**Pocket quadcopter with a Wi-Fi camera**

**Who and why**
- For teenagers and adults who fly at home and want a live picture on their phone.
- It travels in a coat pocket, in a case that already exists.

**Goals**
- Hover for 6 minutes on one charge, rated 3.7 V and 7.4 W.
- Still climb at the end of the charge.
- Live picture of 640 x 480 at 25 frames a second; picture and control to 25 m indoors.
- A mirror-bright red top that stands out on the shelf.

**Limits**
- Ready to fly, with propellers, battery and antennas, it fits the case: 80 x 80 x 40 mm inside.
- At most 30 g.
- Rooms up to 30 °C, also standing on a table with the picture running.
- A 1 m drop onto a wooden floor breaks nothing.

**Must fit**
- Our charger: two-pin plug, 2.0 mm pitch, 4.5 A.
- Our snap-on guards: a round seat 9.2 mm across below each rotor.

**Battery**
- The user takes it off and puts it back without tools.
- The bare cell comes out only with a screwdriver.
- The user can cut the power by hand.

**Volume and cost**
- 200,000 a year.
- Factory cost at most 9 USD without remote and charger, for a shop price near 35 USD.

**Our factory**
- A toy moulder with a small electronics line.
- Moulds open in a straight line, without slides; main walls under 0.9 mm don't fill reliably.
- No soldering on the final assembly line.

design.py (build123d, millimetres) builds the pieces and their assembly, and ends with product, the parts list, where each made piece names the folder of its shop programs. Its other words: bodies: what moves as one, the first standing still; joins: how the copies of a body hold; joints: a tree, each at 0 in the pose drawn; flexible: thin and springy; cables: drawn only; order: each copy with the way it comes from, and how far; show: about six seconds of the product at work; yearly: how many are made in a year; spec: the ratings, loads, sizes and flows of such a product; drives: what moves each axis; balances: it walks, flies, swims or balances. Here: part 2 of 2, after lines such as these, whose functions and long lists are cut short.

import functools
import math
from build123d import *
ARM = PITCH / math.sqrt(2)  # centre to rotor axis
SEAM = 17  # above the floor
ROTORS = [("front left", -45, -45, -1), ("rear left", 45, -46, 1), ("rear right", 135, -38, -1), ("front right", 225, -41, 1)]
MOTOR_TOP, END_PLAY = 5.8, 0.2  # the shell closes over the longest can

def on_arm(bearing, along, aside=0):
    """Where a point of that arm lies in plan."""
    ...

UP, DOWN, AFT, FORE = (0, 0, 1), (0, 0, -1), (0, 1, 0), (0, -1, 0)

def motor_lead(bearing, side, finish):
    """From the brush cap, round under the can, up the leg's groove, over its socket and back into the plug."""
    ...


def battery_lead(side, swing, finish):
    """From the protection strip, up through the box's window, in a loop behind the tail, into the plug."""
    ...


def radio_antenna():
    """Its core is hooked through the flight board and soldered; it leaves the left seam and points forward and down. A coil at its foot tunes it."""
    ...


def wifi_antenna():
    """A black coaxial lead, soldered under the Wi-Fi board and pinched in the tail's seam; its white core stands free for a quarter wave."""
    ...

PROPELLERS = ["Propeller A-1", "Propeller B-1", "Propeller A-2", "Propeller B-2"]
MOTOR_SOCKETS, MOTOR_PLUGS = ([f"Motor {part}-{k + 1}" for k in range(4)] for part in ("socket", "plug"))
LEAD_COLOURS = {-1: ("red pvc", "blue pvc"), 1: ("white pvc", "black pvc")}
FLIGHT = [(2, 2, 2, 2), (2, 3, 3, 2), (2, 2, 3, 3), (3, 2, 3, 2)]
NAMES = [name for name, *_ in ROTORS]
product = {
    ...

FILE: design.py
    "joins": [
        ["Upper shell-1", "Lower frame-1", "snap"],
        *[[f"Motor-{k + 1}", "Lower frame-1", "press"] for k in range(4)],  # the crush ribs stop it turning; ledge and dome hold it endwise
        *[[PROPELLERS[k], f"Motor shaft-{k + 1}", "press"] for k in range(4)],
        ["Camera-1", "Lower frame-1", "glue"],
        *[[socket, "Flight board-1", "solder"] for socket in ("Battery socket-1", "Link socket-1", *MOTOR_SOCKETS)],
        ["Link plug-1", "Wi-Fi board-1", "solder"],
        ["Camera socket-1", "Wi-Fi board-1", "solder"],
        # Foam, pad, tape and pull tab stick by their own adhesive
        ["Barometer foam-1", "Lower frame-1", "glue"],
        ["Thermal pad-1", "Flight board-1", "glue"],
        ["Cell tape-1", "Battery cover-1", "glue"],
        ["Cell-1", "Cell tape-1", "glue"],
        ["Pull tab-1", "Battery plug-1", "glue"],  # the flange takes the pull
        ["Battery box-1", "Battery cover-1", "snap"],
        ["Battery box-1", "Lower frame-1", "snap"],  # pushed up, it clicks in; a thumb slides it aft and off for charging
        # Sprung contacts hold each plug, and it pulls out by hand
        *[[f"{name} plug-1", f"{name} socket-1", "press"] for name in ("Battery", "Link", "Camera")],
        *[[plug, socket, "press"] for plug, socket in zip(MOTOR_PLUGS, MOTOR_SOCKETS)],
    ],
    "joints": [{"name": name, "type": "hinge", "on": "airframe", "moves": f"{name} rotor", "at": [*on_arm(bearing, ARM), SEAM + MOTOR_TOP], "axis": [0, 0, 1]}
               for name, bearing, _, _ in ROTORS],
    # 0.59 mN m an ampere, 59000 rpm without load, 2.5 A stalled behind the 0.3 ohm of supply and driver. A rotor hovers at about 29500 rpm on 0.49 A.
    # At full throttle, less 12% for the arms in the wash, the four lift 41 gf on a full cell, 35 gf at 3.7 V and 32 gf at 3.5 V.
    "drives": [{"joint": name, "by": [f"Motor-{k + 1}", f"Motor shaft-{k + 1}"], "rated": 0.0004, "peak": 0.0015, "speed": 354000} for k, name in enumerate(NAMES)],
    # Rails: VBAT, 3.7 V from the cell (25C, 5 A), through its protection strip (trips at 4.5 A), 26 AWG leads and the 4.5 A plug; 2 A in hover, 3 A at full throttle.
    #   VMOT, a plane of the flight board, from VBAT through the electronic fuse SW1, which limits it to 3.1 to 3.6 A without the controller: hard starts and blocked
    #   rotors take 4.3 A from the cell at most. +3V0, 50 mA, from U5. On the Wi-Fi board +3V3, 220 mA and 600 mA in bursts, from the buck-boost converter U2,
    #   which works down to 1.8 V; from that the camera's +2V8, 15 mA, by U3 and +1V2, 40 mA, by U4. The board's 0.7 W go through the thermal pad into the flight board's planes.
    # Motors: each between VMOT and its own MOSFET (Q1 to Q4, 5 A) with a shunt and a flyback diode, on two leads up its leg to a 2.5 A plug; 0.7 A, 2.5 A stalled. No brakes or encoders.
    # Sensors: inertial chip U2 and barometer U3 on the controller's I2C bus; VMOT and each motor's shunt on its converter; the camera by its flex to the Wi-Fi board.
    # Commands: radio U4 with the black antenna; the Wi-Fi board with the white one, over the link plug.
    # Stop: pulling the plug cuts everything, and pull-downs hold all four gates off in reset. The remote's stop button, a lost signal, a flat cell
    #   and a blocked rotor, which its shunt shows within 0.2 s, switch them off through the controller's program, which is not part of this design
    "cables": [
        radio_antenna(),
        *wifi_antenna(),
        *[motor_lead(bearing, side, finish) for _, bearing, _, hand in ROTORS for side, finish in zip((1, -1), LEAD_COLOURS[hand])],
        battery_lead(1, 0, "red pvc"),
        battery_lead(-1, 1.2, "black pvc"),
    ],
    "order": [
        {"put": ["Lower frame-1"]},
        {"put": ["Barometer foam-1"], "from": UP, "travel": 10},
        {"group": "flight", "steps": [
            {"put": ["Flight board-1"]},
            {"put": ["Battery socket-1", "Link socket-1", *MOTOR_SOCKETS], "from": UP, "travel": 8},
            {"put": ["Thermal pad-1"], "from": UP, "travel": 8}]},
        {"put": ["@flight"], "from": UP, "travel": 12},
        *[{"put": [f"Motor-{k + 1}", f"Motor shaft-{k + 1}"], "from": UP, "travel": 20} for k in range(4)],  # with its leads turned inboard
        {"put": MOTOR_PLUGS, "from": UP, "travel": 3},
        {"group": "wifi", "steps": [
            {"put": ["Wi-Fi board-1"]},
            {"put": ["Link plug-1"], "from": DOWN, "travel": 5},
            {"put": ["Camera socket-1"], "from": UP, "travel": 5}]},
        {"put": ["@wifi"], "from": UP, "travel": 12},
        {"put": ["Camera-1", "Camera lens-1", "Camera flex-1", "Camera plug-1"], "from": UP, "travel": 12},
        {"put": ["Upper shell-1"], "from": UP, "travel": 18},
        {"put": ["Screw-1", "Screw-2"], "from": DOWN, "travel": 18},
        {"put": PROPELLERS, "from": UP, "travel": 10},
        {"group": "battery", "steps": [
            {"put": ["Battery cover-1"]},
            {"put": ["Cell tape-1"], "from": UP, "travel": 12},
            {"put": ["Cell-1", "Cell protection strip-1"], "from": UP, "travel": 12},
            {"put": ["Battery box-1"], "from": UP, "travel": 14},
            {"put": ["Screw-3", "Screw-4"], "from": UP, "travel": 8}]},
        {"put": ["@battery"], "from": DOWN, "travel": 16},
        {"group": "plug", "steps": [
            {"put": ["Battery plug-1"]},
            {"put": ["Pull tab-1"], "from": FORE, "travel": 8}]},
        {"put": ["@plug"], "from": AFT, "travel": 8},
    ],
    "show": [{"light": True, "seconds": 0.5},
             *[{"move": {name: hand * 360 * sum(turns[k] for turns in FLIGHT[:n + 1]) for k, (name, _, _, hand) in enumerate(ROTORS)}, "seconds": 1.4, "steady": True}
               for n in range(len(FLIGHT))]],
    "spec": {"grams": 25, "volts": 3.7, "watts": 7.4, "run_hours": 0.1},
}
